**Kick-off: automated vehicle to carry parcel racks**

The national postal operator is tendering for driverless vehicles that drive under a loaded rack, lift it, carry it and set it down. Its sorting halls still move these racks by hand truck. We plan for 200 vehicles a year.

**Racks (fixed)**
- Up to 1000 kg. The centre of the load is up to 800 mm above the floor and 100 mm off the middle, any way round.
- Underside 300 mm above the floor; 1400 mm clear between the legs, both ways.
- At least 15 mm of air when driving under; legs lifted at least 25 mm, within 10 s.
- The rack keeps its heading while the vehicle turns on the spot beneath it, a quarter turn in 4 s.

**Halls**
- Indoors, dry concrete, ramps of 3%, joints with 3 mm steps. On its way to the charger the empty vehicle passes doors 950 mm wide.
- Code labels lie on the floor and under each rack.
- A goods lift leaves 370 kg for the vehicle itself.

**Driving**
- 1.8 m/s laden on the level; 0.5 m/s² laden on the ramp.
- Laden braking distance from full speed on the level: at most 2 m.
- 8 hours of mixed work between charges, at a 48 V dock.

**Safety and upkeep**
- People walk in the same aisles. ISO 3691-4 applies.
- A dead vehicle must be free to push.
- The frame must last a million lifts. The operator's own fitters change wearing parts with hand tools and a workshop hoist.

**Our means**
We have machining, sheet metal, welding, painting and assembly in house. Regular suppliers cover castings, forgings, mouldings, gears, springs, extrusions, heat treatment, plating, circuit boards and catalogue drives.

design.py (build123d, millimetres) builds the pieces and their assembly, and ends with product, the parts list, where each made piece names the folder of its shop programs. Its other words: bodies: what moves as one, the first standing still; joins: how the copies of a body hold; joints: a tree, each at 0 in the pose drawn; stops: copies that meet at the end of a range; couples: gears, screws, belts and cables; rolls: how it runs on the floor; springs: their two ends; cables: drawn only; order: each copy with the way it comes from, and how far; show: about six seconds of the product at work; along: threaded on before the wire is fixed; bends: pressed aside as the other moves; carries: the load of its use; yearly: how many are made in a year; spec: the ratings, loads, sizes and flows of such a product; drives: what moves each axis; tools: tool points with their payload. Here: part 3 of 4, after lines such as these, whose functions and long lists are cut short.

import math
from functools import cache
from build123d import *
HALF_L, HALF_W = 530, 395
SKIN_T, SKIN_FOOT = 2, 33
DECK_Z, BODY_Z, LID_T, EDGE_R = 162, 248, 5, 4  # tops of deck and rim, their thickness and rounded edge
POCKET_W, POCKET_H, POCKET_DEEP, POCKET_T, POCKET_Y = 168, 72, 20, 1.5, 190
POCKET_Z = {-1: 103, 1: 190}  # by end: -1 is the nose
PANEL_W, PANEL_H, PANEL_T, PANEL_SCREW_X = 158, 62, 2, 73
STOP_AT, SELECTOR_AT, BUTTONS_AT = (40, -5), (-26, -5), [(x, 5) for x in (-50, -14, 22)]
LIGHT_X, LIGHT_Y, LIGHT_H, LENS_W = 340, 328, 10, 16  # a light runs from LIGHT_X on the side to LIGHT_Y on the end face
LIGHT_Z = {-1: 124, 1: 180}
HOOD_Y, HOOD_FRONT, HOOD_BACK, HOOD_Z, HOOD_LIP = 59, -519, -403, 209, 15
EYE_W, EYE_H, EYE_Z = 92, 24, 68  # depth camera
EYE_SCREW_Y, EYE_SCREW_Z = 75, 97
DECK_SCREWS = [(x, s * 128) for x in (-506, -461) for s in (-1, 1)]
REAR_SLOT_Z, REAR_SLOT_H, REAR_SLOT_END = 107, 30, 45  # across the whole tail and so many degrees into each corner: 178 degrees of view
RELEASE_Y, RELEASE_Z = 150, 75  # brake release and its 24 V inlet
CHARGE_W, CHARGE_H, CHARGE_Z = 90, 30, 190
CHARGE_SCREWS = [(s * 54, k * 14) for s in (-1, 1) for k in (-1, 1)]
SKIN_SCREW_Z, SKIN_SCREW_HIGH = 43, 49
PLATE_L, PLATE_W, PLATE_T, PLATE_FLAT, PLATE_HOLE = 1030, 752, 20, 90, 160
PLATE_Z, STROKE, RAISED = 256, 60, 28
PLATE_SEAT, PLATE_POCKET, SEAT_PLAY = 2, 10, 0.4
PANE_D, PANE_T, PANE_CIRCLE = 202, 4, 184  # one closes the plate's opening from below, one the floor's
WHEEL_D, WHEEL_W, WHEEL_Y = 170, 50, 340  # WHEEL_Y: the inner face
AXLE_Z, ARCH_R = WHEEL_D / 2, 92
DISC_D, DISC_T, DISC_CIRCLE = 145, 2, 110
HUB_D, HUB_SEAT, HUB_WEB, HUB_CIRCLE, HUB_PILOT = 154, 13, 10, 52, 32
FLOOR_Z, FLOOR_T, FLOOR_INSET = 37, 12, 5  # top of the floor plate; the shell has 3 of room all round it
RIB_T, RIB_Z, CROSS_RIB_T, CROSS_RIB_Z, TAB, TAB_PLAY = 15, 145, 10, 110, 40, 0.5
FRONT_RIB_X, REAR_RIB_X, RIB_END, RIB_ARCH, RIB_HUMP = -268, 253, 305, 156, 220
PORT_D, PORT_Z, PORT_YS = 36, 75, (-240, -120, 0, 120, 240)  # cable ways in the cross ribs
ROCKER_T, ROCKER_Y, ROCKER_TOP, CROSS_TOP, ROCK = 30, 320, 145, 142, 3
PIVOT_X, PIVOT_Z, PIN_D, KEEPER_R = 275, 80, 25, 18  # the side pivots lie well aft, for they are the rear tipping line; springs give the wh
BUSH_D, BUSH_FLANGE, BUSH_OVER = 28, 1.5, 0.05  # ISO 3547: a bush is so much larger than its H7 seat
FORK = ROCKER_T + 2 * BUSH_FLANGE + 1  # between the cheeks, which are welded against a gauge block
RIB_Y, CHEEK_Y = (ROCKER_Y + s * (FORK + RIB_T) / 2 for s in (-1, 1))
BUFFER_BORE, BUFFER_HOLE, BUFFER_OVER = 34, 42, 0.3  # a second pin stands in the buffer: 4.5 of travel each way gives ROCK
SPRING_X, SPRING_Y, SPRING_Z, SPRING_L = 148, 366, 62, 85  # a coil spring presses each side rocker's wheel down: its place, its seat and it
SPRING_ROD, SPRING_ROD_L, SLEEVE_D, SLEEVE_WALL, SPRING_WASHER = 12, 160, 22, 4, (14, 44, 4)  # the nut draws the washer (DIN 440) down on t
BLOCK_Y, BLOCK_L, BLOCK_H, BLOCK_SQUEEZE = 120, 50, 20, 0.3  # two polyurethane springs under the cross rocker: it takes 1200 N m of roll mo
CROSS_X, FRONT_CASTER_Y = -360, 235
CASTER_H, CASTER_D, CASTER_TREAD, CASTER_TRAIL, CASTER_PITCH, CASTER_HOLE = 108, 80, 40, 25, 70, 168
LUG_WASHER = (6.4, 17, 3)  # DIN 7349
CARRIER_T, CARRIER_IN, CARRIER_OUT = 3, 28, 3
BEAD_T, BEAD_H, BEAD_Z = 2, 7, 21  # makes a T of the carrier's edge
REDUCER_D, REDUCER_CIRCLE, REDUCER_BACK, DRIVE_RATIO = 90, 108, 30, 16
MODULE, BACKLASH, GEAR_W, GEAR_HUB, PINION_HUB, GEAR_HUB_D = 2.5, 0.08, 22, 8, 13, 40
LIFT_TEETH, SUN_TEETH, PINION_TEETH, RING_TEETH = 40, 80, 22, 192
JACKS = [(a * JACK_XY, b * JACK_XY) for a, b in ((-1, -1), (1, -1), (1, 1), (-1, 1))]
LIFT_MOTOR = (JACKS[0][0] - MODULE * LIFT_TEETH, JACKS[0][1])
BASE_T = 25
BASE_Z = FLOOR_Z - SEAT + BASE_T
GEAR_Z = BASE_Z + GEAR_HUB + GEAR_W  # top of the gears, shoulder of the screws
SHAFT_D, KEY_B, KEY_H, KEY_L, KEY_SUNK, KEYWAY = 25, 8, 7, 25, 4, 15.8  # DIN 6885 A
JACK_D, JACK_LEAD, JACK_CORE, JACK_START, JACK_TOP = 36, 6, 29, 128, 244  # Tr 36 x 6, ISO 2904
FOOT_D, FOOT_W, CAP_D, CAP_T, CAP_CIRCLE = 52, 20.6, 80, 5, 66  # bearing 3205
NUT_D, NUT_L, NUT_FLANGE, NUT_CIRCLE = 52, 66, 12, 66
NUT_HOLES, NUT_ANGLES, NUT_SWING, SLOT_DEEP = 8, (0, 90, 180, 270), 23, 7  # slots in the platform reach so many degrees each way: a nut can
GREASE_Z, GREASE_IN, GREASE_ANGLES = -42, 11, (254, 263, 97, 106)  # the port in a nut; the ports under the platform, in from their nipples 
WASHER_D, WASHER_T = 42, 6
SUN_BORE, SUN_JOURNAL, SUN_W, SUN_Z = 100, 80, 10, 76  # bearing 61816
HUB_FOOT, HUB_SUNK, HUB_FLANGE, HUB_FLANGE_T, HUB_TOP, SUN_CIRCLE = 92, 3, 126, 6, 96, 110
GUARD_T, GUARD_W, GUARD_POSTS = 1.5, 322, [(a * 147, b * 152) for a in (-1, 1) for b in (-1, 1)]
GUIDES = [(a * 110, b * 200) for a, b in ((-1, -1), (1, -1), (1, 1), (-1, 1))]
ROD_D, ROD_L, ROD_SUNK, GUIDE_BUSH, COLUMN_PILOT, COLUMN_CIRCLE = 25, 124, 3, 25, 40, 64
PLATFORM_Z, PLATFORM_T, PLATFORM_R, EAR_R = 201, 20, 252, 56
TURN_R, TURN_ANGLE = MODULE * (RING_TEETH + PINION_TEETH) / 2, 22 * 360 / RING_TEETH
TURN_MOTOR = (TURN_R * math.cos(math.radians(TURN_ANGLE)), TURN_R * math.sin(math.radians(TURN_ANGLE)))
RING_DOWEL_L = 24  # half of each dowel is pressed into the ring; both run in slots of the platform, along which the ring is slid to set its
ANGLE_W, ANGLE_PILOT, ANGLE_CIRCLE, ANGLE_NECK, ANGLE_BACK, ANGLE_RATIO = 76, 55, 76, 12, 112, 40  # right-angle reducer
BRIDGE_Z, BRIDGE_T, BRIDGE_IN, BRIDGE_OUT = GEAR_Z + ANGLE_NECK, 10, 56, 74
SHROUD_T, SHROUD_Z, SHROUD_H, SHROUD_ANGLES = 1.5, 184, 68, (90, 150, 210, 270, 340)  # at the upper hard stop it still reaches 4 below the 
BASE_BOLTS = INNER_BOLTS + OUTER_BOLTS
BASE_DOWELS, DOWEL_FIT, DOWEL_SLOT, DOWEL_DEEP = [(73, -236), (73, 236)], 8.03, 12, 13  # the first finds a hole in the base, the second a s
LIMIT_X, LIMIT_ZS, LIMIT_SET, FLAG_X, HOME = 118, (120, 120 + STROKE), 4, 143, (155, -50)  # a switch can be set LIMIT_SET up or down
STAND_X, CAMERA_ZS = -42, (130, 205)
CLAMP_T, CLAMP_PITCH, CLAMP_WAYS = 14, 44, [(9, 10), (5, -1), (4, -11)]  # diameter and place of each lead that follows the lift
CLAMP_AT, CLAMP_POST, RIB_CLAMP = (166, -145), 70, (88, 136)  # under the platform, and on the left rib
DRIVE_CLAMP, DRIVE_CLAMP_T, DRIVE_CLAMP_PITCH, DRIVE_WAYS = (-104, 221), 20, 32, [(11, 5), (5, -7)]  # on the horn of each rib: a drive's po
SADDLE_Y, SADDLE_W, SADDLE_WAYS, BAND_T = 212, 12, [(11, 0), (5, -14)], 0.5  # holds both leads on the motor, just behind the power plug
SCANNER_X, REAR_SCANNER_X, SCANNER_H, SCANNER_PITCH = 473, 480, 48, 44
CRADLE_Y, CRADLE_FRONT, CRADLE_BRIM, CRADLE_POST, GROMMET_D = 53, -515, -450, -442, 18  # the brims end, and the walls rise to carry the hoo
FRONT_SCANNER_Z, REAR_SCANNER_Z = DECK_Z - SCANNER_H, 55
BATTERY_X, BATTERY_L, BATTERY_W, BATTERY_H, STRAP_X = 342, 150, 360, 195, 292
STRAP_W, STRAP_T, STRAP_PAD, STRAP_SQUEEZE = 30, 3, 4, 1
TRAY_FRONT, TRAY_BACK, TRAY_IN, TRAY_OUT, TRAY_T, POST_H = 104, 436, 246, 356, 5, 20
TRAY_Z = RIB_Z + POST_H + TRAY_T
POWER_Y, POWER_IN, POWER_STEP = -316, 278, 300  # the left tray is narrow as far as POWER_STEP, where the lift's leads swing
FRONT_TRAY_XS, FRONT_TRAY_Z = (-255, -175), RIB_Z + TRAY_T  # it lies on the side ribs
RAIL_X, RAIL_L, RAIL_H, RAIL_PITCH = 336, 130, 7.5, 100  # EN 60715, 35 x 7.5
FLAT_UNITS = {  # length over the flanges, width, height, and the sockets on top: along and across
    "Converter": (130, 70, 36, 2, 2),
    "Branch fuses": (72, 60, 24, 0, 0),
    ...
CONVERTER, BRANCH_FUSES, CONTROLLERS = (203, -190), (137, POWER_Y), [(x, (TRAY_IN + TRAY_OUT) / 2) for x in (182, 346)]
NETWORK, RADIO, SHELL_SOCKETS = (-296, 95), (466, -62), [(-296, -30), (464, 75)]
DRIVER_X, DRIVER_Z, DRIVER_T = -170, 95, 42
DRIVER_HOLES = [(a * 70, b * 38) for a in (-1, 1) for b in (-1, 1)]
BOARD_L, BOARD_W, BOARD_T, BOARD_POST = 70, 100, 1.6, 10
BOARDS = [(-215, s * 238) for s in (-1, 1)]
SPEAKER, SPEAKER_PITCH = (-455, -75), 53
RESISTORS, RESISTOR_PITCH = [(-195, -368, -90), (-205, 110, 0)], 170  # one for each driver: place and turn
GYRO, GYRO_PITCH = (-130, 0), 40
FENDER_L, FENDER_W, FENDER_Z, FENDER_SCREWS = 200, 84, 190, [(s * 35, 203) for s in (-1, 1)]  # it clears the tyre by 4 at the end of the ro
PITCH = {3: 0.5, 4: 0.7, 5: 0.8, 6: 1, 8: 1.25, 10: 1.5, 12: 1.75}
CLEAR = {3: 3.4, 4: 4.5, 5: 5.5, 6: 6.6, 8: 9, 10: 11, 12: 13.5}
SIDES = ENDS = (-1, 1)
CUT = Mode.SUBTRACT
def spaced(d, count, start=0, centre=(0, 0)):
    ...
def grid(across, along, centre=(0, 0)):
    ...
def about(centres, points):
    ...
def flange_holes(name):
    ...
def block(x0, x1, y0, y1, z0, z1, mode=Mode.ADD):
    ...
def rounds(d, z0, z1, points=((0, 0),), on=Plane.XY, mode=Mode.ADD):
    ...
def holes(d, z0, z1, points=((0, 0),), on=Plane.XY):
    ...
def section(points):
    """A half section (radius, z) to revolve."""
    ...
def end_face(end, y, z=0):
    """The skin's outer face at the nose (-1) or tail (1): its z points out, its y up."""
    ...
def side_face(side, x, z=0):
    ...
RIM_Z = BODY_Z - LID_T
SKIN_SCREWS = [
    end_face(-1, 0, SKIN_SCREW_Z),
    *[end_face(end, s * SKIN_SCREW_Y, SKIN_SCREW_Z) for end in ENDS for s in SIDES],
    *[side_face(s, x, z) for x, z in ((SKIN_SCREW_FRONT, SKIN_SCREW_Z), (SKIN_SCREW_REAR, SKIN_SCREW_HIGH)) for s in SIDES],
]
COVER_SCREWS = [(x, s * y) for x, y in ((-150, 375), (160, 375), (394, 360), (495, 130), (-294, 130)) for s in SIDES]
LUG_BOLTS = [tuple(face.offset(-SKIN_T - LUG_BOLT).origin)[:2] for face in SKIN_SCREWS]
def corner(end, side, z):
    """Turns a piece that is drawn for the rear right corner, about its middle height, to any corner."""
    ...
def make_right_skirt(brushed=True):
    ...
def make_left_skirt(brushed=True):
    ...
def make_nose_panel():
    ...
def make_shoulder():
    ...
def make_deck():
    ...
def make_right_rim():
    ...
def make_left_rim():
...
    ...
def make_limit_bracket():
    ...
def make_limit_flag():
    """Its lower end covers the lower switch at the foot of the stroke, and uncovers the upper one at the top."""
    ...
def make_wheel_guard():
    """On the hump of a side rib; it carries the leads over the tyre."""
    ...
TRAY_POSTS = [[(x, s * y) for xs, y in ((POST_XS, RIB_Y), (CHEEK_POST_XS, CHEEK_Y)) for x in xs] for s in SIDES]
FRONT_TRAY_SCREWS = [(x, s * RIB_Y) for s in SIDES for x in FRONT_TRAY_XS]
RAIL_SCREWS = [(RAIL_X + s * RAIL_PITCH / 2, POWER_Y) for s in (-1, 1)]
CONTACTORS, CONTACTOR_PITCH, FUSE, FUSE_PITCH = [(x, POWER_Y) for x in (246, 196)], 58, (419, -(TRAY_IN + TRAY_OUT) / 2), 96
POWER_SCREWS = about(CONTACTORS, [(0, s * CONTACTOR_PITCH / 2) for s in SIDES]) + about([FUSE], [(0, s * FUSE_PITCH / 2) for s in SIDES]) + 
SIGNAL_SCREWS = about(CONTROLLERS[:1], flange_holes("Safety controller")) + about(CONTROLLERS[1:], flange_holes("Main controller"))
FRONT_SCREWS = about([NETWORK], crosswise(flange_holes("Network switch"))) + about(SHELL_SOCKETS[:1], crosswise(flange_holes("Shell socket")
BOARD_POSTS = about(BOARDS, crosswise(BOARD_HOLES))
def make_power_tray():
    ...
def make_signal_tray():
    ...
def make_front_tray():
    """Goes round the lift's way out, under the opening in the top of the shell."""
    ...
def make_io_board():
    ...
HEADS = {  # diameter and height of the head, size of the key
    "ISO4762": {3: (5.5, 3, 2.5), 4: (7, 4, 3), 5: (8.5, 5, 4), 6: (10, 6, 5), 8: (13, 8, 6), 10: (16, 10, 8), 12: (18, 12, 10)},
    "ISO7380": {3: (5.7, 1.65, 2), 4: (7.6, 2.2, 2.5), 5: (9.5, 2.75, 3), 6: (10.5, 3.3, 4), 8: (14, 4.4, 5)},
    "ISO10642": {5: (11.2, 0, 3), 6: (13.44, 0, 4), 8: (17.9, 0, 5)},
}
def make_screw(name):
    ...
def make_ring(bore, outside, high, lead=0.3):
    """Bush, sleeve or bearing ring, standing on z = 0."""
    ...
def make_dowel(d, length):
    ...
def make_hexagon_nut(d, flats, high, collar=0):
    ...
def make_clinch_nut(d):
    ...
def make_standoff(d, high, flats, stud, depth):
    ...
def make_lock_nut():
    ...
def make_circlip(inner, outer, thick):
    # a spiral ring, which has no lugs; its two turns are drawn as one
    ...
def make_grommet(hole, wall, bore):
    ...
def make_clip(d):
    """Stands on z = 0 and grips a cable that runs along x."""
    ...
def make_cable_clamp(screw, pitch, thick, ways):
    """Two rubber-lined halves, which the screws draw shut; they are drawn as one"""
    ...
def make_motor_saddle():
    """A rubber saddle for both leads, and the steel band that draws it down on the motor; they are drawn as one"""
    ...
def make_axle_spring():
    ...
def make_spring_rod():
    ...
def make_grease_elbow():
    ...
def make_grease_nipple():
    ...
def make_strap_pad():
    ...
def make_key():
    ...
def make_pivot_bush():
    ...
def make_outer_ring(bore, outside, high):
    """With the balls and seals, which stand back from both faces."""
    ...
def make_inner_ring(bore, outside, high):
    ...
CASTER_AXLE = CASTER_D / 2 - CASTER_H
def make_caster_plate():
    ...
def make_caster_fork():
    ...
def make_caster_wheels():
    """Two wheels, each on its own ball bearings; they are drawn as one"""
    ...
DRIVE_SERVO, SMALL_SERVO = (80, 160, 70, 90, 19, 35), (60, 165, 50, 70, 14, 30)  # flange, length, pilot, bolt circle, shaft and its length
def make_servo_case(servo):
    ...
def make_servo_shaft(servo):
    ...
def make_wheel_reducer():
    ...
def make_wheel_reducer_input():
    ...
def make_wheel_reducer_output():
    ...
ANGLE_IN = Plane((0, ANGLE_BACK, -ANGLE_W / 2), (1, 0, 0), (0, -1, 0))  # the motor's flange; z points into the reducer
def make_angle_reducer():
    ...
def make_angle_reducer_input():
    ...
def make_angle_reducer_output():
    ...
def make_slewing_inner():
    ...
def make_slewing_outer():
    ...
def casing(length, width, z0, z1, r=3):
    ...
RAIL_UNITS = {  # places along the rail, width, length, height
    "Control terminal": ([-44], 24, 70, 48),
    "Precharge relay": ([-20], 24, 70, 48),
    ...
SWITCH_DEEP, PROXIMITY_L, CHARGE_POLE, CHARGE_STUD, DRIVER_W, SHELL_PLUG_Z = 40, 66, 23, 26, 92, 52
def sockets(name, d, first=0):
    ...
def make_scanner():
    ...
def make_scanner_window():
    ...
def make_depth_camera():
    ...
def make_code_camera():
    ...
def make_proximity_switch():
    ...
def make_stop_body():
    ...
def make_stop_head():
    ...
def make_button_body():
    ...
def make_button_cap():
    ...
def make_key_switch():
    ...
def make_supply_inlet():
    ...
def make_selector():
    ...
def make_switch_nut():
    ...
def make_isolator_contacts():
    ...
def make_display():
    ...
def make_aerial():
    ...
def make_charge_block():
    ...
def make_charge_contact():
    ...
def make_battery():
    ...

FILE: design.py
def make_servo_driver():
    with BuildPart() as driver:
        casing(152, DRIVER_W, 0, 4)
        casing(126, DRIVER_W, 4, DRIVER_T)
        with Locations((0, -6, DRIVER_T)):
            with GridLocations(10, 1, 11, 1):
                Box(5, DRIVER_W - 12, 10, mode=CUT)
        sockets("Servo driver", 15)
        holes(CLEAR[4], 0, 4, DRIVER_HOLES)
    return driver.part


def make_rail():
    with BuildPart() as rail:
        outline = [(12.5, 1), (12.5, RAIL_H), (17.5, RAIL_H), (17.5, RAIL_H - 1), (13.5, RAIL_H - 1), (13.5, 0)]
        with BuildSketch(Plane.YZ):
            Polygon(*outline[::-1], *[(-y, z) for y, z in outline], align=None)
        extrude(amount=RAIL_L / 2, both=True)
        holes(CLEAR[4], 0, 1, [(s * RAIL_PITCH / 2, 0) for s in SIDES])
    return rail.part


def make_rail_unit(name):
    _, width, length, high = RAIL_UNITS[name]
    with BuildPart() as unit:
        casing(width, length, 3, high - 14, 1)
        casing(width, length - 30, high - 14, high, 1)
        block(-50, 50, -17.5, 17.5, RAIL_H - 1, RAIL_H, CUT)  # its clip grips the rail
        block(-50, 50, -17, 17, 0, RAIL_H, CUT)
        sockets(name, 8.5)
    return unit.part

def make_contactor():
    with BuildPart() as contactor:
        casing(24, CONTACTOR_PITCH + 12, 0, 4, 6)
        rounds(44, 0, 46)
        rounds(8, 46, 56, [(s * 12, 0) for s in SIDES])
        block(-1.5, 1.5, -12, 12, 46, 56)
        sockets("Contactor", 8, first=6)
        holes(CLEAR[4], 0, 4, [(0, s * CONTACTOR_PITCH / 2) for s in SIDES])
    return contactor.part


def make_fuse_holder():
    with BuildPart() as holder:
        casing(34, FUSE_PITCH + 12, 0, 4)
        casing(34, 80, 4, 36)
        casing(22, 36, 36, 42)
        sockets("Fuse holder", 13)
        holes(CLEAR[4], 0, 4, [(0, s * FUSE_PITCH / 2) for s in SIDES])
    return holder.part


def make_flat_unit(name):
    length, width, high, *_ = FLAT_UNITS[name]
    with BuildPart() as unit:
        casing(length, width, 0, 4)
        casing(length - 24, width, 4, high)
        sockets(name, 10 if width < 60 else 13)
        holes(CLEAR[4], 0, 4, flange_holes(name))
    return unit.part


def make_shell_plug():
    length, width, high, *_ = FLAT_UNITS["Shell socket"]
    with BuildPart() as plug:
        casing(length - 24, width, high, SHELL_PLUG_Z)
        sockets("Shell plug", 8)
    return plug.part


def make_resistor():
    with BuildPart() as resistor:
        casing(40, RESISTOR_PITCH + 14, 0, 4)
        casing(40, RESISTOR_PITCH - 18, 4, 22)
        sockets("Braking resistor", 10)
        holes(CLEAR[4], 0, 4, [(0, s * RESISTOR_PITCH / 2) for s in SIDES])
    return resistor.part


def make_gyro():
    with BuildPart() as gyro:
        casing(32, GYRO_PITCH + 10, 0, 4)
        casing(32, GYRO_PITCH - 12, 4, 22)
        sockets("Gyro", 10)
        holes(CLEAR[4], 0, 4, [(0, s * GYRO_PITCH / 2) for s in SIDES])
    return gyro.part


def make_speaker():
    with BuildPart() as speaker:
        casing(66, 66, 0, 2, 6)
        revolve(section([(30, 2), (22, 19), (22, 33), (0, 33), (0, 14), (9, 14), (28, 0), (30, 0)]), Axis.Z)
        holes(56, 0, 2)
        sockets("Speaker", 7)
        holes(CLEAR[4], 0, 2, grid(SPEAKER_PITCH, SPEAKER_PITCH))
    return speaker.part


# ---------------------------------------------------------------- Where every copy stands; of a pair, the left one comes first

HERE, FLIP, UPRIGHT, ACROSS, CROSSWISE = Location(), Rot(180, 0, 0), Rot(90, 0, 0), Plane.YZ.location, Rot(0, 0, 90)


def at(z, points=((0, 0),), turn=HERE):
    return [Pos(x, y, z) * turn for x, y in points]


def each(frames, places):
    return [frame * place for frame in frames for place in places]


LIFTED = [Pos(0, 0, PLATFORM_Z + RAISED)]
PLATE = [Pos(0, 0, PLATE_Z + RAISED)]
NOSE = [end_face(-1, 0).location]
CHARGER = [end_face(1, 0, CHARGE_Z).offset(-SKIN_T).location]
POCKETS = [end_face(end, s * POCKET_Y, POCKET_Z[end]).offset(-SKIN_T - POCKET_DEEP).location for end in ENDS for s in SIDES]
LIGHTS = [corner(end, s, LIGHT_Z[end]) for end in ENDS for s in SIDES]
AXLES = [Plane((0, 0, AXLE_Z), (-s, 0, 0), (0, s, 0)).location for s in SIDES]  # z points out
REDUCERS = each(AXLES, at(ROCKER_Y - ROCKER_T / 2))
PINS = [Plane((x, s * ROCKER_Y, z), (0, 0, -1), (0, s, 0)).location for s in SIDES for x, z in SIDE_PINS] + [Plane((CROSS_X, y, z), (0, 0, -1), (-1, 0, 0)).location for y, z in CROSS_PINS]
PIVOTS, BUFFERS = PINS[::2], PINS[1::2]
FORK_OUT = FORK / 2 + RIB_T
SWIVELS = at(CASTER_H, CASTERS)
JACK_TURNS = [Pos(x, y) * Rot(0, 0, 180 * (x > 0)) for x, y in JACKS]  # the grease ports face inward
SPINDLES = each(JACK_TURNS, at(GEAR_Z, turn=Rot(0, 0, 180 / LIFT_TEETH)))
NUTS = each(LIFTED, JACK_TURNS)
ANGLES = [Pos(*LIFT_MOTOR, BRIDGE_Z) * Rot(0, 180, 0), LIFTED[0] * Pos(*TURN_MOTOR) * Rot(0, 0, 180)]  # lift, turn
OUTPUTS = [ANGLES[0], ANGLES[1] * Rot(0, 0, TURN_ANGLE + 180 / PINION_TEETH)]
SMALL_SERVOS = [frame * ANGLE_IN.location * Rot(0, 0, a) for frame, a in zip(ANGLES, (0, 180))]
DRIVE_SERVOS = each(REDUCERS, at(-REDUCER_BACK))
ON_KEY = lambda z: [Plane((SHAFT_D / 2 - KEY_SUNK, 0, z), (0, 0, 1), (1, 0, 0)).location]
SHAFT_ENDS = [output * Pos(0, 0, ANGLE_NECK + hub + GEAR_W) for output, hub in zip(OUTPUTS, (GEAR_HUB, PINION_HUB))]
CLAMP_FOOT = LIFTED[0] * Pos(*CLAMP_AT) * Rot(180, 0, 0)
CLAMPS = [CLAMP_FOOT * Pos(0, 0, CLAMP_POST + CLAMP_T) * FLIP, Plane((RIB_CLAMP[0], RIB_T / 2 - RIB_Y, RIB_CLAMP[1]), (0, 0, 1), (0, 1, 0)).location]
DRIVE_CLAMPS = [Plane((DRIVE_CLAMP[0], s * (RIB_Y - RIB_T / 2), DRIVE_CLAMP[1]), (0, 0, 1), (0, -s, 0)).location for s in SIDES]
RAIL = at(TRAY_Z, [(RAIL_X, POWER_Y)])
CONNECTORS = at(FRONT_TRAY_Z, SHELL_SOCKETS[:1], CROSSWISE) + at(ROOF_Z, SHELL_SOCKETS[1:], CROSSWISE)
RELEASES = [end_face(1, s * RELEASE_Y, RELEASE_Z).location for s in SIDES]  # key switch, inlet
PANES = each(PLATE, at(PLATE_SEAT)) + at(FLOOR_Z - FLOOR_T)
DRIVERS = [side_face(s, DRIVER_X, DRIVER_Z).offset(RIB_Y + RIB_T / 2 - HALF_W).location for s in SIDES]
SCANNERS = [Pos(-SCANNER_X, 0, FRONT_SCANNER_Z) * Rot(0, 0, 180), Pos(REAR_SCANNER_X, 0, REAR_SCANNER_Z)]
STOPS = each(POCKETS[::2], at(PANEL_T, [STOP_AT]))
SELECTORS = each(POCKETS[::2], at(PANEL_T, [SELECTOR_AT]))  # mode selector in front, battery isolator behind
BUTTONS = each(POCKETS[1:2], at(PANEL_T, BUTTONS_AT))
LIMITS = [Pos(FLAG_X - 2, 0, z) * Rot(0, 90, 0) for z in LIMIT_ZS]
ON_LIMIT_BRACKET = LIMIT_X - (FLAG_X - 2)
HOME_Z = PLATE_Z + PLATE_SEAT - HEADS["ISO7380"][6][1] - 2 - PLATFORM_Z  # 2 mm under its target

LANES = {  # walls that cables are clipped to: the copy, and a plane on its face
    "floor": ("Floor plate-1", Plane.XY.offset(FLOOR_Z)),
    "guard": ("Gear guard-1", Plane.XY.offset(GUARD_Z)),
    "front": ("Cross rib-1", Plane.YZ.offset(FRONT_RIB_X + CROSS_RIB_T / 2)),
    "rear": ("Cross rib-2", Plane.ZY.offset(CROSS_RIB_T / 2 - REAR_RIB_X)),
    "left rib": ("Side rib-1", Plane.ZX.offset(RIB_T / 2 - RIB_Y)),
    "right rib": ("Side rib-2", Plane.XZ.offset(RIB_T / 2 - RIB_Y)),
    "left wheel": ("Wheel guard-1", Plane.XY.offset(FENDER_Z)),
    "right wheel": ("Wheel guard-2", Plane.XY.offset(FENDER_Z)),
    "under": ("Signal tray-1", Plane.YX.offset(TRAY_T - TRAY_Z)),
    "tray": ("Front tray-1", Plane.XY.offset(FRONT_TRAY_Z)),
    "deck": ("Deck-1", Plane.YX.offset(LID_T - DECK_Z)),
    "cradle": ("Scanner cradle-1", Plane.YX.offset(SKIN_T - FRONT_SCANNER_Z)),
    "roof": ("Well roof-1", Plane.XY.offset(ROOF_Z)),
    "left rim": ("Left rim-1", Plane.YX.offset(-RIM_Z)),
    "right rim": ("Right rim-1", Plane.YX.offset(-RIM_Z)),
}
CLIPS = {  # by the cable's diameter and the wall: place on it, and turn
    4: {
        "floor": [(-485, -130, 0), (-458, 180, 90), (-458, 300, 90), (-410, -110, 90), (-410, 10, 90), (-410, 110, 90), (-370, 355, 0), (-250, 75, 90), (-250, 195, 90), (-250, 355, 0), (-160, 355, 0), (235, -30, 90), (235, 85, 90), (235, 215, 90), (430, 165, 90), (485, 130, 0)],
        "guard": [(-150, 59, 0), (-145, 135, 90), (-135, 0, 0), (-125, 70, 0), (-120, 50, 0), (-90, -60, 0), (-30, 59, 0), (-5, 70, 0), (0, 50, 0), (30, -60, 0), (50, 40, 90), (150, -60, 0)],
        "rear": [(70, -50, 90), (70, 70, 90), (70, 190, 90), (80, -30, 90), (80, 90, 90), (80, 210, 90), (90, -210, 90), (90, -90, 90), (90, 30, 90), (90, 150, 90), (100, -265, 0)],
        "left rib": [(75, 220, 90), (95, 140, 0), (130, 215, 90), (185, 45, 90), (195, -50, 90), (195, 65, 90)],
        "right rib": [(-230, 75, 0), (-140, 110, 90), (-60, 165, 0)],
        "left wheel": [(-90, -355, 0), (-30, -344, 0), (35, -355, 0), (90, -344, 0)],
        "right wheel": [(-90, 332, 0), (-90, 370, 0), (-70, 360, 0), (30, 370, 0), (50, 332, 0), (50, 360, 0), (-50, 346, 0), (30, 346, 0)],
        "under": [(265, 375, 90), (265, 400, 0), (270, 145, 90), (270, 215, 90), (278, 260, 90), (285, 330, 90)],
        "tray": [(-320, -195, 90), (-320, -70, 90), (-282, -175, 90), (-282, 175, 90), (-282, 265, 90), (-275, -245, 90), (-275, -125, 90), (-275, 245, 90), (-270, 25, 90), (-265, -285, 0), (-195, 285, 0), (-185, -285, 0)],
        "deck": [(-320, -315, 0), (-195, -440, 0), (-90, -440, 0), (100, -440, 0), (180, -400, 0), (205, -440, 0), (300, -400, 0), (376, -350, 90)],
        "cradle": [(0, -470, 90)],
        "roof": [(455, -146, 0), (470, -120, 0), (480, 160, 90), (480, 240, 90), (480, 360, 90), (510, -30, 90)],
        "left rim": [(-376, 340, 90), (-376, 460, 90), (-255, 480, 0), (-115, 495, 0)],
        "right rim": [(10, 495, 0), (60, -340, 0)],
    },
    5: {
        "left rib": [(165, -35, 90)],
        "right rib": [(-150, 130, 90)],
    },
    6: {
        "floor": [(-230, -6, 0), (-175, 20, 90), (-175, 135, 90), (-175, 255, 90)],
        "front": [(170, 100, 90)],
        "right rib": [(-130, 135, 90)],
        "right wheel": [(-50, 320, 0), (70, 320, 0)],
    },
    8: {
        "floor": [(170, -95, 90), (170, 25, 90), (170, 145, 90), (170, 250, 90)],
        "rear": [(100, -155, 90), (100, -35, 90), (100, 85, 90), (100, 205, 90)],
        "right rib": [(-90, 175, 0), (-70, 190, 0), (20, 190, 0), (40, 175, 0), (120, 135, 0), (140, 120, 0), (210, 100, 0)],
        "left wheel": [(-35, -328, 0), (40, -328, 0)],
    },
}

AT = {
    "Floor plate": at(FLOOR_Z),
    "Side rib": at(0, [(0, s * RIB_Y) for s in SIDES], UPRIGHT),
    "Pivot cheek": at(0, [(0, s * CHEEK_Y) for s in SIDES], UPRIGHT),
    "Cross rib": at(0, [(FRONT_RIB_X, 0), (REAR_RIB_X, 0)], ACROSS),
    "Rib grommet": [Pos(x, y, PORT_Z) * ACROSS for x in (FRONT_RIB_X, REAR_RIB_X) for y in PORT_YS],
    "Cross cheek": at(0, [(x, 0) for x in FORK_XS], ACROSS),
    "Nose stay": [HERE],
    "Skin lug": [face.offset(-SKIN_T).location * Rot(0, 0, 180 * (face.origin.Z > SKIN_SCREW_Z)) for face in SKIN_SCREWS],
    "Lug washer": at(FLOOR_Z - FLOOR_T, LUG_BOLTS, FLIP),
    "Lug bolt": at(FLOOR_Z - FLOOR_T - LUG_WASHER[2], LUG_BOLTS, FLIP),
    "Side rocker": at(0, [(0, s * ROCKER_Y) for s in SIDES], UPRIGHT),
    "Cross rocker": at(0, [(CROSS_X, 0)], ACROSS),
    "Axle spring": at(FLOOR_Z, [(CROSS_X, s * BLOCK_Y) for s in SIDES]),
    "Spring perch": at(SPRING_Z, SPRINGS[:1], Rot(0, 0, 180)) + at(SPRING_Z, SPRINGS[1:]),
    "Spring rod": at(FLOOR_Z - FLOOR_T + 0.5 + SPRING_ROD_L, SPRINGS),
    "Spring sleeve": at(FLOOR_Z, SPRINGS),
    "Wheel spring": at(SPRING_Z, SPRINGS),
    "Spring washer": at(SPRING_TOP, SPRINGS),
    "Spring nut": at(SPRING_TOP + SPRING_WASHER[2], SPRINGS),
    "Caster pad": SWIVELS,
    "Caster plate": SWIVELS,
    "Caster fork": SWIVELS,
    "Caster wheels": each(SWIVELS, at(CASTER_AXLE, [(CASTER_TRAIL, 0)], UPRIGHT)),
    "Caster screw": each(SWIVELS, at(-6, CASTER_SCREWS, FLIP)),
    "Pivot bush": each(PIVOTS, at(ROCKER_T / 2) + at(-ROCKER_T / 2, turn=FLIP)),
    "Pivot pin": each(PINS, at(FORK_OUT)),
    "Keeper screw": each(PINS, at(FORK_OUT + 5, [(KEEPER_R, 0)])),
    "Buffer": each(BUFFERS, at(-ROCKER_T / 2)),
    "Wheel reducer": REDUCERS,
    "Wheel reducer input": REDUCERS,
    "Wheel reducer output": REDUCERS,
    "Reducer screw": each(REDUCERS, at(ROCKER_T, REDUCER_SCREWS)),
    "Drive motor": DRIVE_SERVOS,
    "Drive rotor": DRIVE_SERVOS,
    "Motor screw": each(DRIVE_SERVOS, at(-8, spaced(DRIVE_SERVO[3], 4, 45), FLIP)),
    "Motor saddle": at(AXLE_Z, [(0, s * SADDLE_Y) for s in SIDES]),
    "Drive clamp": DRIVE_CLAMPS,
    "Drive clamp screw": each(DRIVE_CLAMPS, at(DRIVE_CLAMP_T, DRIVE_CLAMP_SCREWS)),
    "Wheel hub": each(AXLES, at(WHEEL_Y)),
    "Tyre": each(AXLES, at(WHEEL_Y)),
    "Wheel screw": each(AXLES, at(WHEEL_Y + HUB_SEAT + HUB_WEB, WHEEL_SCREWS)),
    "Hub disc": each(AXLES, at(WHEEL_Y + WHEEL_W)),
    "Disc screw": each(AXLES, at(WHEEL_Y + WHEEL_W + DISC_T, DISC_SCREWS)),
    "Lift base": at(BASE_Z),
    "Base dowel": at(FLOOR_Z - FLOOR_T + 1, BASE_DOWELS),
    "Base bolt": at(BASE_Z, BASE_BOLTS),
    "Foot bearing outer": at(BASE_Z - FOOT_W, JACKS),
    "Foot bearing inner": at(BASE_Z - FOOT_W, JACKS),
    "Bearing cap": at(BASE_Z, JACKS),
    "Cap screw": at(BASE_Z + CAP_T, about(JACKS, CAP_SCREWS)),
    "Lift screw": SPINDLES,
    "Lock nut": each(SPINDLES, at(FOOT_END)),
    "Key": each(SPINDLES, ON_KEY(-KEY_Z)) + each(OUTPUTS, ON_KEY(ANGLE_NECK + KEY_Z)),
    "Lift gear": each(SPINDLES, at(-GEAR_HUB - GEAR_W)) + each(SHAFT_ENDS[:1], [FLIP]),
    "Turn pinion": each(OUTPUTS[1:], at(ANGLE_NECK)),
    "End washer": at(JACK_TOP, JACKS) + SHAFT_ENDS,
    "End screw": at(JACK_TOP + WASHER_T, JACKS) + each(SHAFT_ENDS, at(WASHER_T)),
    "Sun hub": at(BASE_Z),
    "Sun gear": at(GEAR_Z - GEAR_W),
    "Sun bearing outer": at(SUN_Z),
    "Sun bearing inner": at(SUN_Z),
    "Bore circlip": at(SUN_Z - 3),
    "Shaft circlip": at(SUN_Z + SUN_W),
    "Camera stand": [HERE],
    "Sun screw": at(BASE_Z + HUB_FLANGE_T, SUN_SCREWS),
    "Guard post": at(BASE_Z, GUARD_POSTS),
    "Gear guard": at(HUB_TOP),
    "Guard screw": at(GUARD_Z, GUARD_POSTS) + at(GUARD_Z + 3, CAMERA_STAND_SCREWS),
    "Code camera": at(CAMERA_ZS[0], turn=FLIP) + at(CAMERA_ZS[1]),
    "Camera screw": [Pos(STAND_X - 3, y, z) * Rot(0, -90, 0) for y, z in CAMERA_SCREWS],
    "Motor bridge": at(BASE_Z, [LIFT_MOTOR]),
    "Bridge dowel": at(BASE_Z - 11, about([LIFT_MOTOR], BRIDGE_DOWELS)),
    "Bridge screw": at(BASE_Z - BASE_T + 9, about([LIFT_MOTOR], BRIDGE_SCREWS), FLIP),
    "Angle reducer": ANGLES,
    "Angle reducer input": SMALL_SERVOS,
    "Angle reducer output": OUTPUTS,
    "Lift drive screw": each(ANGLES[:1], at(BRIDGE_T, ANGLE_SCREWS)),
    "Angle screw": each(ANGLES[1:], at(PLATFORM_T - 7, ANGLE_SCREWS)),
    "Small motor": SMALL_SERVOS,
    "Small rotor": SMALL_SERVOS,
    "Small motor screw": each(SMALL_SERVOS, at(-8, spaced(SMALL_SERVO[3], 4, 45), FLIP)),
    "Guide column": at(BASE_Z, GUIDES),
    "Column screw": at(BASE_Z + 8, about(GUIDES, COLUMN_SCREWS)),
    "Guide bush": each(at(BASE_Z + COLUMN_SEAT, GUIDES), at(0) + at(GUIDE_BUSH)),
    "Guide rod": each(LIFTED, at(ROD_SUNK, GUIDES)),
    "Rod screw": each(LIFTED, at(PLATFORM_T - 9, GUIDES)),
    "Lift nut": NUTS,
    "Grease elbow": [nut * Plane((NUT_D / 2, 0, GREASE_Z), (0, -math.copysign(1, x * y), 0), (1, 0, 0)).location for nut, (x, y) in zip(NUTS, JACKS)] + each(LIFTED, GREASE_PORTS),
    "Grease nipple": each(LIFTED, NIPPLES),
    "Clamp post": each([CLAMP_FOOT], at(0, CLAMP_SCREWS)),
    "Cable clamp": CLAMPS,
    "Clamp screw": each(CLAMPS[:1], at(0, CLAMP_SCREWS, FLIP)) + each(CLAMPS[1:], at(CLAMP_T, CLAMP_SCREWS)),
    "Nut screw": each(LIFTED, at(PLATFORM_T - SLOT_DEEP, about(JACKS, NUT_SCREWS))),
    "Platform": LIFTED,
    "Lift shroud": LIFTED,
    "Shroud screw": each(each(LIFTED, SHROUD_SCREWS), at(SHROUD_T)),
    "Limit flag": LIFTED,
    "Flag screw": each(LIFTED, at(-2, FLAG_SCREWS, FLIP)),
    "Limit bracket": [HERE],
    "Bracket screw": at(BASE_Z + 3, LIMIT_SCREWS),
    "Proximity switch": LIMITS + each(LIFTED, at(HOME_Z, [HOME])),
    "Switch lock nut": each(LIMITS, at(ON_LIMIT_BRACKET + 3) + at(ON_LIMIT_BRACKET, turn=FLIP)) + each(LIFTED, at(PLATFORM_T, [HOME]) + at(0, [HOME], FLIP)),
    "Slewing ring inner": each(LIFTED, at(PLATFORM_T)),
    "Slewing ring outer": each(LIFTED, at(PLATFORM_T)),
    "Ring dowel": each(LIFTED, at(PLATFORM_T - RING_DOWEL_L / 2, RING_DOWELS)),
    "Ring screw": each(LIFTED, at(PLATFORM_T + 21, RING_SCREWS)),
    "Top plate": PLATE,
    "Plate screw": each(PLATE, at(PLATE_T - 10, PLATE_SCREWS)),
    "Home target": each(PLATE, at(PLATE_SEAT, [HOME], FLIP)),
    "Camera pane": PANES,
    "Pane screw": each(PANES, at(-PANE_T, PANE_SCREWS, FLIP)),
    "Gyro": at(BASE_Z, [GYRO]),
    "Gyro screw": at(BASE_Z + 4, GYRO_SCREWS),
    "Servo driver": DRIVERS,
    "Driver screw": each(DRIVERS, at(4, DRIVER_HOLES)),
    "Braking resistor": [Pos(x, y, FLOOR_Z) * Rot(0, 0, turn) for x, y, turn in RESISTORS],
    "Speaker": at(FLOOR_Z, [SPEAKER]),
    "Converter": at(FLOOR_Z, [CONVERTER], CROSSWISE),
    "Floor screw": at(FLOOR_Z + 4, RESISTOR_SCREWS + CONVERTER_SCREWS) + at(FLOOR_Z + 2, grid(SPEAKER_PITCH, SPEAKER_PITCH, SPEAKER)),
    "Board post": at(FRONT_TRAY_Z, BOARD_POSTS),
    "IO board": at(FRONT_TRAY_Z + BOARD_POST, BOARDS[:1], Rot(0, 0, -90)) + at(FRONT_TRAY_Z + BOARD_POST, BOARDS[1:], CROSSWISE),
    "Board screw": at(FRONT_TRAY_Z + BOARD_POST + BOARD_T, BOARD_POSTS),
    "Bay cover": at(FLOOR_Z - FLOOR_T, BAY_COVERS),
    "Bay screw": at(FLOOR_Z - FLOOR_T - SKIN_T, BAY_SCREWS, FLIP),
    "Wheel guard": [Rot(0, 0, 180), HERE],
    "Wheel guard screw": [side_face(s, x, z).offset(RIB_Y + RIB_T / 2 + SKIN_T - HALF_W).location for s in SIDES for x, z in FENDER_SCREWS],
    "Tray post": at(RIB_Z, sum(TRAY_POSTS, [])),
    "Power tray": at(TRAY_Z),
    "Signal tray": at(TRAY_Z),
    "Front tray": at(FRONT_TRAY_Z),
    "Tray screw": at(TRAY_Z, sum(TRAY_POSTS, [])) + at(FRONT_TRAY_Z, FRONT_TRAY_SCREWS),
    "Rail": RAIL,
    "Rail screw": at(TRAY_Z + 1, RAIL_SCREWS),
    **{name: each(RAIL, at(0, [(x, 0) for x in xs])) for name, (xs, *_) in RAIL_UNITS.items()},
    "Contactor": at(TRAY_Z, CONTACTORS),
    "Fuse holder": at(TRAY_Z, [FUSE]),
    "Branch fuses": at(TRAY_Z, [BRANCH_FUSES], CROSSWISE),
    "Safety controller": at(TRAY_Z, CONTROLLERS[:1]),
    "Main controller": at(TRAY_Z, CONTROLLERS[1:]),
    "Network switch": at(FRONT_TRAY_Z, [NETWORK], CROSSWISE),
    "Radio": at(ROOF_Z, [RADIO], CROSSWISE),
    "Shell socket": CONNECTORS,
    "Shell plug": CONNECTORS,
    "Unit screw": at(TRAY_Z + 4, POWER_SCREWS + SIGNAL_SCREWS) + at(FRONT_TRAY_Z + 4, FRONT_SCREWS),
    "Roof screw": at(ROOF_Z + 4, ROOF_SCREWS),
    "Battery": at(FLOOR_Z, [(BATTERY_X, 0)]),
    "Battery strap": [HERE],
    "Strap pad": at(FLOOR_Z + CHANNEL_Z, [(STRAP_X, s * (BATTERY_W / 2 - 22)) for s in SIDES]),
    "Strap screw": at(FLOOR_Z + STRAP_T, STRAP_SCREWS),
    "Scanner": SCANNERS,
    "Scanner window": SCANNERS,
    "Scanner screw": each(SCANNERS, at(-SKIN_T, SCANNER_SCREWS, FLIP)),
    "Scanner stand": [HERE],
    "Stand screw": at(FLOOR_Z + SKIN_T, STAND_SCREWS),
    "Left skirt": [HERE],
    "Right skirt": [HERE],
    "Nose panel": NOSE,
    "Deck": at(DECK_Z),
    "Shoulder": [HERE],
    "Left rim": at(BODY_Z),
    "Right rim": at(BODY_Z),
    "Pocket": POCKETS,
    "Well sill": at(REAR_SLOT_Z),
    "Well wall": at(REAR_SLOT_Z),
    "Well roof": at(ROOF_Z),
    "Light shelf": [Pos(0, 0, (LIGHT_H + SHELF_T) / 2) * light for light in LIGHTS],
    "Light lens": LIGHTS,
    "Light strip": LIGHTS,
    "Lens screw": [Pos((light * Pos(*point)).position) * Pos(0, 0, -LIGHT_H / 2) * FLIP for light in LIGHTS for point in LENS_SCREWS],
    "Panel nut": each(POCKETS, at(-POCKET_T, [(s * PANEL_SCREW_X, 0) for s in SIDES], FLIP)),
    "Stop panel": POCKETS[::2],
    "Button panel": POCKETS[1:2],
    "Display panel": POCKETS[3:],
    "Panel screw": each(POCKETS, at(PANEL_T, [(s * PANEL_SCREW_X, 0) for s in SIDES])) + each(POCKETS[3:], at(PANEL_T, DISPLAY_SCREWS)),
    "Stop button": STOPS,
    "Stop head": STOPS,
    "Mode selector": SELECTORS[:1],
    "Isolator": SELECTORS[1:],
    "Isolator contacts": SELECTORS[1:],
    "Push button": BUTTONS[:2],
    "Button cap": BUTTONS[:2],
    "Key switch": BUTTONS[2:] + RELEASES[:1],
    "Supply inlet": RELEASES[1:],
    "Switch nut": each(STOPS + SELECTORS + BUTTONS, at(-PANEL_T)) + each(RELEASES, at(-SKIN_T)),
    "Display": each(POCKETS[3:], at(0, [(DISPLAY_X, 0)])),
    "Aerial": each(POCKETS[3:], at(PANEL_T, [(AERIAL_X, 0)])),
    "Aerial nut": each(POCKETS[3:], at(0, [(AERIAL_X, 0)], FLIP)),
    "Scanner cradle": [HERE],
    "Cradle grommet": [Pos(CRADLE_PORT[0], -CRADLE_Y - SKIN_T / 2, CRADLE_PORT[1]) * UPRIGHT],
    "Scanner hood": [HERE],
    "Clinch nut": at(DECK_Z - LID_T - SKIN_T, DECK_SCREWS, FLIP) + each([ACROSS], at(HOOD_BACK - 2 * SKIN_T, HOOD_SCREWS, FLIP)),
    "Deck screw": at(DECK_Z, DECK_SCREWS),
    "Hood screw": each([ACROSS], at(HOOD_BACK, HOOD_SCREWS)),
    "Eye bracket": NOSE,
    "Eye nut": each(NOSE, at(-SKIN_T - POCKET_T, [(s * EYE_SCREW_Y, EYE_SCREW_Z) for s in SIDES], FLIP)),
    "Eye screw": each(NOSE, at(0, [(s * EYE_SCREW_Y, EYE_SCREW_Z) for s in SIDES])),
    "Depth camera": each(NOSE, at(0, [(0, EYE_Z)])),

    "Depth camera screw": each(NOSE, at(-EYE_DEEP - POCKET_T, [(s * EYE_PITCH / 2, EYE_Z) for s in SIDES], FLIP)),
    "Charge block": CHARGER,
    "Charge contact": each(CHARGER, at(0, [(s * CHARGE_POLE, 0) for s in SIDES])),
    "Charge screw": each(CHARGER, at(SKIN_T, CHARGE_SCREWS)),
    "Skin screw": [face.location for face in SKIN_SCREWS],
    "Bumper carrier": at(FLOOR_Z - FLOOR_T, turn=Rot(0, 0, 180)) + at(FLOOR_Z - FLOOR_T),
    "Bumper bead": at(BEAD_Z, turn=Rot(0, 0, 180)) + at(BEAD_Z),
    "Carrier screw": each([Rot(0, 0, 180), HERE], at(FLOOR_Z - FLOOR_T - CARRIER_T, CARRIER_SCREWS, FLIP)),
    "Bumper": [Rot(0, 0, 180), HERE],
    "Left cover": at(BODY_Z),
    "Right cover": at(BODY_Z),
    "Cover screw": at(BODY_Z + SKIN_T, COVER_SCREWS),
    **{f"Clip {d}": [LANES[lane][1].location * Pos(u, v) * Rot(0, 0, turn) for lane, places in clips.items() for u, v, turn in places] for d, clips in CLIPS.items()},
}

# Every screw that turns, rocks or carries the load, the two spring rods and the four lock nuts go in with medium thread locker.
SCREWS = {
    "Caster screw": "ISO7380 M8x16",
    "Keeper screw": "ISO4762 M5x16",
    "Reducer screw": "ISO4762 M8x40",
    "Motor screw": "ISO4762 M5x20",
    "Wheel screw": "ISO4762 M8x20",
    "Disc screw": "ISO7380 M4x10",
    "Base bolt": "ISO4762 M10x35",
    "Cap screw": "ISO10642 M5x16",
    "End screw": "ISO10642 M8x25",
    "Sun screw": "ISO10642 M5x16",
    "Guard screw": "ISO7380 M5x10",
    "Camera screw": "ISO4762 M4x10",
    "Bridge screw": "ISO4762 M8x30",
    "Angle screw": "ISO4762 M6x25",
    "Lift drive screw": "ISO10642 M6x20",
    "Clamp screw": "ISO7380 M5x20",
    "Drive clamp screw": "ISO7380 M4x30",
    "Small motor screw": "ISO4762 M5x16",
    "Column screw": "ISO4762 M6x25",
    "Rod screw": "ISO4762 M8x25",
    "Nut screw": "ISO4762 M6x25",
    "Shroud screw": "ISO7380 M4x10",
    "Flag screw": "ISO4762 M4x10",
    "Bracket screw": "ISO4762 M5x16",
    "Ring screw": "ISO4762 M8x40",
    "Plate screw": "ISO4762 M8x25",
    "Home target": "ISO7380 M6x8",
    "Pane screw": "ISO7380 M4x12",
    "Gyro screw": "ISO4762 M4x12",
    "Driver screw": "ISO4762 M4x12",
    "Floor screw": "ISO4762 M4x10",
    "Board screw": "ISO7380 M3x6",
    "Bay screw": "ISO7380 M4x10",
    "Wheel guard screw": "ISO7380 M4x10",
    "Tray screw": "ISO10642 M5x12",
    "Rail screw": "ISO7380 M4x6",
    "Unit screw": "ISO4762 M4x10",
    "Roof screw": "ISO7380 M4x8",
    "Strap screw": "ISO4762 M6x12",
    "Scanner screw": "ISO7380 M5x10",
    "Stand screw": "ISO7380 M5x10",
    "Lens screw": "ISO7380 M3x14",
    "Panel screw": "ISO7380 M3x6",
    "Deck screw": "ISO7380 M4x10",
    "Hood screw": "ISO7380 M4x8",
    "Eye screw": "ISO7380 M5x8",
    "Depth camera screw": "ISO7380 M3x6",
    "Charge screw": "ISO7380 M4x10",
    "Skin screw": "ISO7380 M5x12",
    "Lug bolt": "ISO7380 M6x25",
    "Carrier screw": "ISO7380 M5x12",
    "Cover screw": "ISO7380 M4x8",
}


def placed(name, piece=None):
    """All copies of a piece; a screw is made from its size."""
    piece = piece or make_screw(SCREWS[name])
    return [place * piece for place in AT[name]]


if __name__ == "__main__":
    assembly = Compound(
        children=[
            *placed("Floor plate", make_floor_plate()),  # Floor plate
            *placed("Side rib", make_side_rib()),  # Side rib
            *placed("Pivot cheek", make_pivot_cheek()),  # Pivot cheek
            *placed("Cross rib", make_cross_rib()),  # Cross rib
            *placed("Rib grommet", make_grommet(PORT_D, CROSS_RIB_T, 31)),  # Rib grommet
            *placed("Cross cheek", make_cross_cheek()),  # Cross cheek
            *placed("Nose stay", make_nose_stay()),  # Nose stay
            *placed("Skin lug", make_skin_lug()),  # Skin lug
            *placed("Lug washer", make_ring(*LUG_WASHER, 0.1)),  # Lug washer
            *placed("Lug bolt"),  # Lug bolt
            *placed("Side rocker", make_side_rocker()),  # Side rocker
            *placed("Cross rocker", make_cross_rocker()),  # Cross rocker
            *placed("Axle spring", make_axle_spring()),  # Axle spring
            *placed("Spring perch", make_spring_perch()),  # Spring perch
            *placed("Spring rod", make_spring_rod()),  # Spring rod
            *placed("Spring sleeve", make_spring_sleeve()),  # Spring sleeve
            *placed("Wheel spring", make_wheel_spring()),  # Wheel spring
            *placed("Spring washer", make_ring(*SPRING_WASHER, 0.1)),  # Spring washer
            *placed("Spring nut", make_hexagon_nut(SPRING_ROD, 18, 10.8, 3.6)),  # Spring nut
            *placed("Caster pad", make_caster_pad()),  # Caster pad
            *placed("Caster plate", make_caster_plate()),  # Caster plate
            *placed("Caster fork", make_caster_fork()),  # Caster fork
            *placed("Caster wheels", make_caster_wheels()),  # Caster wheels
            *placed("Caster screw"),  # Caster screw
            *placed("Pivot bush", make_pivot_bush()),  # Pivot bush
            *placed("Pivot pin", make_pivot_pin()),  # Pivot pin
            *placed("Keeper screw"),  # Keeper screw
            *placed("Buffer", make_ring(BUFFER_BORE, BUFFER_HOLE + BUFFER_OVER, ROCKER_T)),  # Buffer
            *placed("Wheel reducer", make_wheel_reducer()),  # Wheel reducer
            *placed("Wheel reducer input", make_wheel_reducer_input()),  # Wheel reducer input
            *placed("Wheel reducer output", make_wheel_reducer_output()),  # Wheel reducer output
            *placed("Reducer screw"),  # Reducer screw
            *placed("Drive motor", make_servo_case(DRIVE_SERVO)),  # Drive motor
            *placed("Drive rotor", make_servo_shaft(DRIVE_SERVO)),  # Drive rotor
            *placed("Motor screw"),  # Motor screw
            *placed("Motor saddle", make_motor_saddle()),  # Motor saddle
            *placed("Drive clamp", make_cable_clamp(4, DRIVE_CLAMP_PITCH, DRIVE_CLAMP_T, DRIVE_WAYS)),  # Drive clamp
            *placed("Drive clamp screw"),  # Drive clamp screw
            *placed("Wheel hub", make_wheel_hub()),  # Wheel hub
            *placed("Tyre", make_tyre()),  # Tyre
            *placed("Wheel screw"),  # Wheel screw
            *placed("Hub disc", make_hub_disc()),  # Hub disc
            *placed("Disc screw"),  # Disc screw
            *placed("Lift base", make_lift_base()),  # Lift base
            *placed("Base dowel", make_dowel(8, 20)),  # Base dowel
            *placed("Base bolt"),  # Base bolt
            *placed("Foot bearing outer", make_outer_ring(SHAFT_D, FOOT_D, FOOT_W)),  # Foot bearing outer
            *placed("Foot bearing inner", make_inner_ring(SHAFT_D, FOOT_D, FOOT_W)),  # Foot bearing inner
            *placed("Bearing cap", make_bearing_cap()),  # Bearing cap
            *placed("Cap screw"),  # Cap screw
            *placed("Lift screw", make_lift_screw()),  # Lift screw
            *placed("Lock nut", make_lock_nut()),  # Lock nut
            *placed("Key", make_key()),  # Key
            *placed("Lift gear", make_lift_gear()),  # Lift gear
            *placed("Turn pinion", make_turn_pinion()),  # Turn pinion
            *placed("End washer", make_end_washer()),  # End washer
            *placed("End screw"),  # End screw
            *placed("Sun hub", make_sun_hub()),  # Sun hub
            *placed("Sun gear", make_sun_gear()),  # Sun gear
            *placed("Sun bearing outer", make_outer_ring(SUN_JOURNAL, SUN_BORE, SUN_W)),  # Sun bearing outer
            *placed("Sun bearing inner", make_inner_ring(SUN_JOURNAL, SUN_BORE, SUN_W)),  # Sun bearing inner
            *placed("Bore circlip", make_circlip(90.3, 103.5, 3)),  # Bore circlip
            *placed("Shaft circlip", make_circlip(76.5, 88.6, 2.5)),  # Shaft circlip
            *placed("Camera stand", make_camera_stand()),  # Camera stand
            *placed("Sun screw"),  # Sun screw
            *placed("Guard post", make_standoff(5, HUB_TOP - BASE_Z, 8, 8, 10)),  # Guard post
            *placed("Gear guard", make_gear_guard()),  # Gear guard
            *placed("Guard screw"),  # Guard screw
            *placed("Code camera", make_code_camera()),  # Code camera
            *placed("Camera screw"),  # Camera screw
            *placed("Motor bridge", make_motor_bridge()),  # Motor bridge
            *placed("Bridge dowel", make_dowel(6, 20)),  # Bridge dowel
            *placed("Bridge screw"),  # Bridge screw
            *placed("Angle reducer", make_angle_reducer()),  # Angle reducer
            *placed("Angle reducer input", make_angle_reducer_input()),  # Angle reducer input
            *placed("Angle reducer output", make_angle_reducer_output()),  # Angle reducer output
            *placed("Angle screw"),  # Angle screw
            *placed("Lift drive screw"),  # Lift drive screw
            *placed("Small motor", make_servo_case(SMALL_SERVO)),  # Small motor
            *placed("Small rotor", make_servo_shaft(SMALL_SERVO)),  # Small rotor
            *placed("Small motor screw"),  # Small motor screw
            *placed("Guide column", make_guide_column()),  # Guide column
            *placed("Column screw"),  # Column screw
            *placed("Guide bush", make_ring(ROD_D, BUSH_D + BUSH_OVER, GUIDE_BUSH)),  # Guide bush
            *placed("Guide rod", make_guide_rod()),  # Guide rod
            *placed("Rod screw"),  # Rod screw
            *placed("Lift nut", make_lift_nut()),  # Lift nut
            *placed("Nut screw"),  # Nut screw
            *placed("Grease elbow", make_grease_elbow()),  # Grease elbow
            *placed("Grease nipple", make_grease_nipple()),  # Grease nipple
            *placed("Clamp post", make_standoff(5, CLAMP_POST, 8, 8, 10)),  # Clamp post
            *placed("Cable clamp", make_cable_clamp(5, CLAMP_PITCH, CLAMP_T, CLAMP_WAYS)),  # Cable clamp
            *placed("Clamp screw"),  # Clamp screw
            *placed("Platform", make_platform()),  # Platform
            *placed("Lift shroud", make_lift_shroud()),  # Lift shroud
            *placed("Shroud screw"),  # Shroud screw
            *placed("Limit flag", make_limit_flag()),  # Limit flag
            *placed("Flag screw"),  # Flag screw
            *placed("Limit bracket", make_limit_bracket()),  # Limit bracket
            *placed("Bracket screw"),  # Bracket screw
            *placed("Proximity switch", make_proximity_switch()),  # Proximity switch
            *placed("Switch lock nut", make_hexagon_nut(12, 18, 6)),  # Switch lock nut
            *placed("Slewing ring inner", make_slewing_inner()),  # Slewing ring inner
            *placed("Slewing ring outer", make_slewing_outer()),  # Slewing ring outer
            *placed("Ring dowel", make_dowel(8, RING_DOWEL_L)),  # Ring dowel
            *placed("Ring screw"),  # Ring screw
            *placed("Top plate", make_top_plate()),  # Top plate
            *placed("Plate screw"),  # Plate screw
            *placed("Home target"),  # Home target
            *placed("Camera pane", make_camera_pane()),  # Camera pane
            *placed("Pane screw"),  # Pane screw
            *placed("Gyro", make_gyro()),  # Gyro
            *placed("Gyro screw"),  # Gyro screw
            *placed("Servo driver", make_servo_driver()),  # Servo driver
            *placed("Driver screw"),  # Driver screw
            *placed("Braking resistor", make_resistor()),  # Braking resistor
            *placed("Speaker", make_speaker()),  # Speaker
            *placed("Floor screw"),  # Floor screw
            *placed("Board post", make_standoff(3, BOARD_POST, 5.5, 6, 6)),  # Board post
            *placed("IO board", make_io_board()),  # IO board
            *placed("Board screw"),  # Board screw
            *placed("Bay cover", make_bay_cover()),  # Bay cover
            *placed("Bay screw"),  # Bay screw
            *placed("Wheel guard", make_wheel_guard()),  # Wheel guard
            *placed("Wheel guard screw"),  # Wheel guard screw
            *placed("Tray post", make_standoff(5, POST_H, 8, 8, 10)),  # Tray post
            *placed("Power tray", make_power_tray()),  # Power tray
            *placed("Signal tray", make_signal_tray()),  # Signal tray
            *placed("Front tray", make_front_tray()),  # Front tray
            *placed("Tray screw"),  # Tray screw
            *placed("Rail", make_rail()),  # Rail
            *placed("Rail screw"),  # Rail screw
            *placed("Converter", make_flat_unit("Converter")),  # Converter
            *placed("Plus terminal", make_rail_unit("Plus terminal")),  # Plus terminal
            *placed("Minus terminal", make_rail_unit("Minus terminal")),  # Minus terminal
            *placed("Safety controller", make_flat_unit("Safety controller")),  # Safety controller
            *placed("Network switch", make_flat_unit("Network switch")),  # Network switch
            *placed("Radio", make_flat_unit("Radio")),  # Radio
            *placed("Control terminal", make_rail_unit("Control terminal")),  # Control terminal
            *placed("Precharge relay", make_rail_unit("Precharge relay")),  # Precharge relay
            *placed("End clamp", make_rail_unit("End clamp")),  # End clamp
            *placed("Contactor", make_contactor()),  # Contactor
            *placed("Fuse holder", make_fuse_holder()),  # Fuse holder
            *placed("Branch fuses", make_flat_unit("Branch fuses")),  # Branch fuses
            *placed("Shell socket", make_flat_unit("Shell socket")),  # Shell socket
            *placed("Shell plug", make_shell_plug()),  # Shell plug
            *placed("Main controller", make_flat_unit("Main controller")),  # Main controller
            *placed("Unit screw"),  # Unit screw
            *placed("Roof screw"),  # Roof screw
            *placed("Battery", make_battery()),  # Battery
            *placed("Battery strap", make_battery_strap()),  # Battery strap
            *placed("Strap pad", make_strap_pad()),  # Strap pad
            *placed("Strap screw"),  # Strap screw
            *placed("Scanner", make_scanner()),  # Scanner
            *placed("Scanner window", make_scanner_window()),  # Scanner window
            *placed("Scanner screw"),  # Scanner screw
            *placed("Scanner stand", make_scanner_stand()),  # Scanner stand
            *placed("Stand screw"),  # Stand screw
            *placed("Left skirt", make_left_skirt()),  # Left skirt
            *placed("Right skirt", make_right_skirt()),  # Right skirt
            *placed("Nose panel", make_nose_panel()),  # Nose panel
            *placed("Deck", make_deck()),  # Deck
            *placed("Shoulder", make_shoulder()),  # Shoulder
            *placed("Left rim", make_left_rim()),  # Left rim
            *placed("Right rim", make_right_rim()),  # Right rim
            *placed("Pocket", make_pocket()),  # Pocket
            *placed("Well sill", make_well_sill()),  # Well sill
            *placed("Well wall", make_well_wall()),  # Well wall
            *placed("Well roof", make_well_roof()),  # Well roof
            *placed("Light shelf", make_light_shelf()),  # Light shelf
            *placed("Light lens", make_light_lens()),  # Light lens
            *placed("Light strip", make_light_strip()),  # Light strip
            *placed("Lens screw"),  # Lens screw
            *placed("Panel nut", make_clinch_nut(3)),  # Panel nut
            *placed("Stop panel", make_stop_panel()),  # Stop panel
            *placed("Button panel", make_button_panel()),  # Button panel
            *placed("Display panel", make_display_panel()),  # Display panel
            *placed("Panel screw"),  # Panel screw
            *placed("Stop button", make_stop_body()),  # Stop button
            *placed("Stop head", make_stop_head()),  # Stop head
            *placed("Mode selector", make_selector()),  # Mode selector
            *placed("Isolator", make_selector()),  # Isolator
            *placed("Isolator contacts", make_isolator_contacts()),  # Isolator contacts
            *placed("Push button", make_button_body()),  # Push button
            *placed("Button cap", make_button_cap()),  # Button cap
            *placed("Key switch", make_key_switch()),  # Key switch
            *placed("Supply inlet", make_supply_inlet()),  # Supply inlet
            *placed("Switch nut", make_switch_nut()),  # Switch nut
            *placed("Display", make_display()),  # Display
            *placed("Aerial", make_aerial()),  # Aerial
            *placed("Aerial nut", make_hexagon_nut(12, 18, 6)),  # Aerial nut
            *placed("Scanner cradle", make_scanner_cradle()),  # Scanner cradle
            *placed("Cradle grommet", make_grommet(GROMMET_D, SKIN_T, 11)),  # Cradle grommet
            *placed("Scanner hood", make_scanner_hood()),  # Scanner hood
            *placed("Clinch nut", make_clinch_nut(4)),  # Clinch nut
            *placed("Deck screw"),  # Deck screw
            *placed("Hood screw"),  # Hood screw
            *placed("Eye bracket", make_eye_bracket()),  # Eye bracket
            *placed("Eye nut", make_clinch_nut(5)),  # Eye nut
            *placed("Eye screw"),  # Eye screw
            *placed("Depth camera", make_depth_camera()),  # Depth camera
            *placed("Depth camera screw"),  # Depth camera screw
            *placed("Charge block", make_charge_block()),  # Charge block
            *placed("Charge contact", make_charge_contact()),  # Charge contact
            *placed("Charge screw"),  # Charge screw
            *placed("Skin screw"),  # Skin screw
            *placed("Bumper carrier", make_bumper_carrier()),  # Bumper carrier
            *placed("Bumper bead", make_bumper_bead()),  # Bumper bead
            *placed("Carrier screw"),  # Carrier screw
            *placed("Bumper", make_bumper()),  # Bumper
            *placed("Left cover", make_left_cover()),  # Left cover
            *placed("Right cover", make_right_cover()),  # Right cover
            *placed("Cover screw"),  # Cover screw
            *placed("Clip 4", make_clip(4)),  # Clip 4
            *placed("Clip 5", make_clip(5)),  # Clip 5
            *placed("Clip 6", make_clip(6)),  # Clip 6
            *placed("Clip 8", make_clip(8)),  # Clip 8
        ]
    )

# ---------------------------------------------------------------- Product


def every(*names):
    return [f"{name}-{k + 1}" for name in names for k in range(len(AT[name]))]


def share(k, parts, *names):
    """The k-th of so many equal shares of the copies of each name."""
    return [copy for name in names for copy in every(name)[k * len(AT[name]) // parts : (k + 1) * len(AT[name]) // parts]]


def nth(k, *names):
    return [f"{name}-{k + 1}" for name in names]


def made(name, material, finish, **more):
    return {name: {"folder": name.lower().replace(" ", "_"), "material": material, "finish": finish, **more}}


def unit(name, grams, finish="black plastic", material="ABS", **more):
    return {"bought": name, "grams": grams, "finish": finish, "material": material, **more}


def tapped(d, z0, z1, points=((0, 0),), on=Plane.XY, pitch=None, male=False):
    ends = lambda x, y, z: [round(v, 3) for v in on.from_local_coords((x, y, z))]
    return [{"male": male, "d": d, "pitch": pitch or PITCH[d], "from": ends(x, y, z0), "to": ends(x, y, z1)} for x, y in points]


S235, DC01, ALLOY = "mild steel S235", "steel DC01", "aluminium 6061-T6"
YELLOW, BLACK, FRAME, BRIGHT, OILED = "#ffb01e paint", "black paint", "#2b2d30 paint", "bright steel", "blackened steel"
WHEEL_GEARBOX = "planetary reducer 90 mm, 16:1, flange output, 120 N m, 7 kN radial, sealed"
ANGLE_GEARBOX = "right-angle planetary reducer 76 mm, 40:1, 110 N m, sealed"
DRIVE_MOTOR = "servo motor 80 mm, 48 V 1000 W 3000 rpm 3.2 N m, 3600 rpm at most, with 24 V 4 N m brake and safety encoder"
SMALL_MOTOR = "servo motor 60 mm, 48 V 600 W 3000 rpm 1.91 N m, with 24 V 2 N m brake and 17-bit encoder"
CASTER = "heavy twin-wheel swivel castor for guided vehicles, 80 mm, two 40 mm Vulkollan treads on steel, ball bearings, 700 kg at 8 km/h, 1050 kg static"
SLEWING = "four-point ball slewing ring bearing 356 x 485 x 37, external gear module 2.5, 192 teeth, sealed"
FOOT_BEARING, SUN_BEARING = "double-row angular contact ball bearing 3205-2RS, 25 x 52 x 20.6", "ball bearing 61816-2RS, 80 x 100 x 10"
SCANNER = "safety laser scanner 24 V 4 W, 275 degrees"
STOP_BUTTON, PUSH_BUTTON = "emergency stop button 22 mm, 30 mm head, 2 NC", "lit push button 22 mm, 24 V, 1 NO"
ISOLATOR, CHARGE_PLATE = "battery isolator switch 22 mm, 60 V 100 A", "charging contact plate, two poles, 60 V 40 A"
SHELL_CONNECTOR = "latching modular connector, 40 poles 4 A and two Ethernet inserts, keyed"
PANEL_THREAD = tapped(22, 0, -14, pitch=1.5, male=True)

PIECES = {
    **{k: v for name in ("Floor plate", "Side rib", "Pivot cheek", "Cross rib", "Cross cheek", "Nose stay", "Side rocker", "Cross rocker", "Caster pad", "Spring perch", "Bumper carrier", "Bumper bead") for k, v in made(name, S235, FRAME).items()},
    **{k: v for name in ("Left skirt", "Right skirt", "Nose panel", "Pocket", "Scanner hood") for k, v in made(name, DC01, YELLOW).items()},
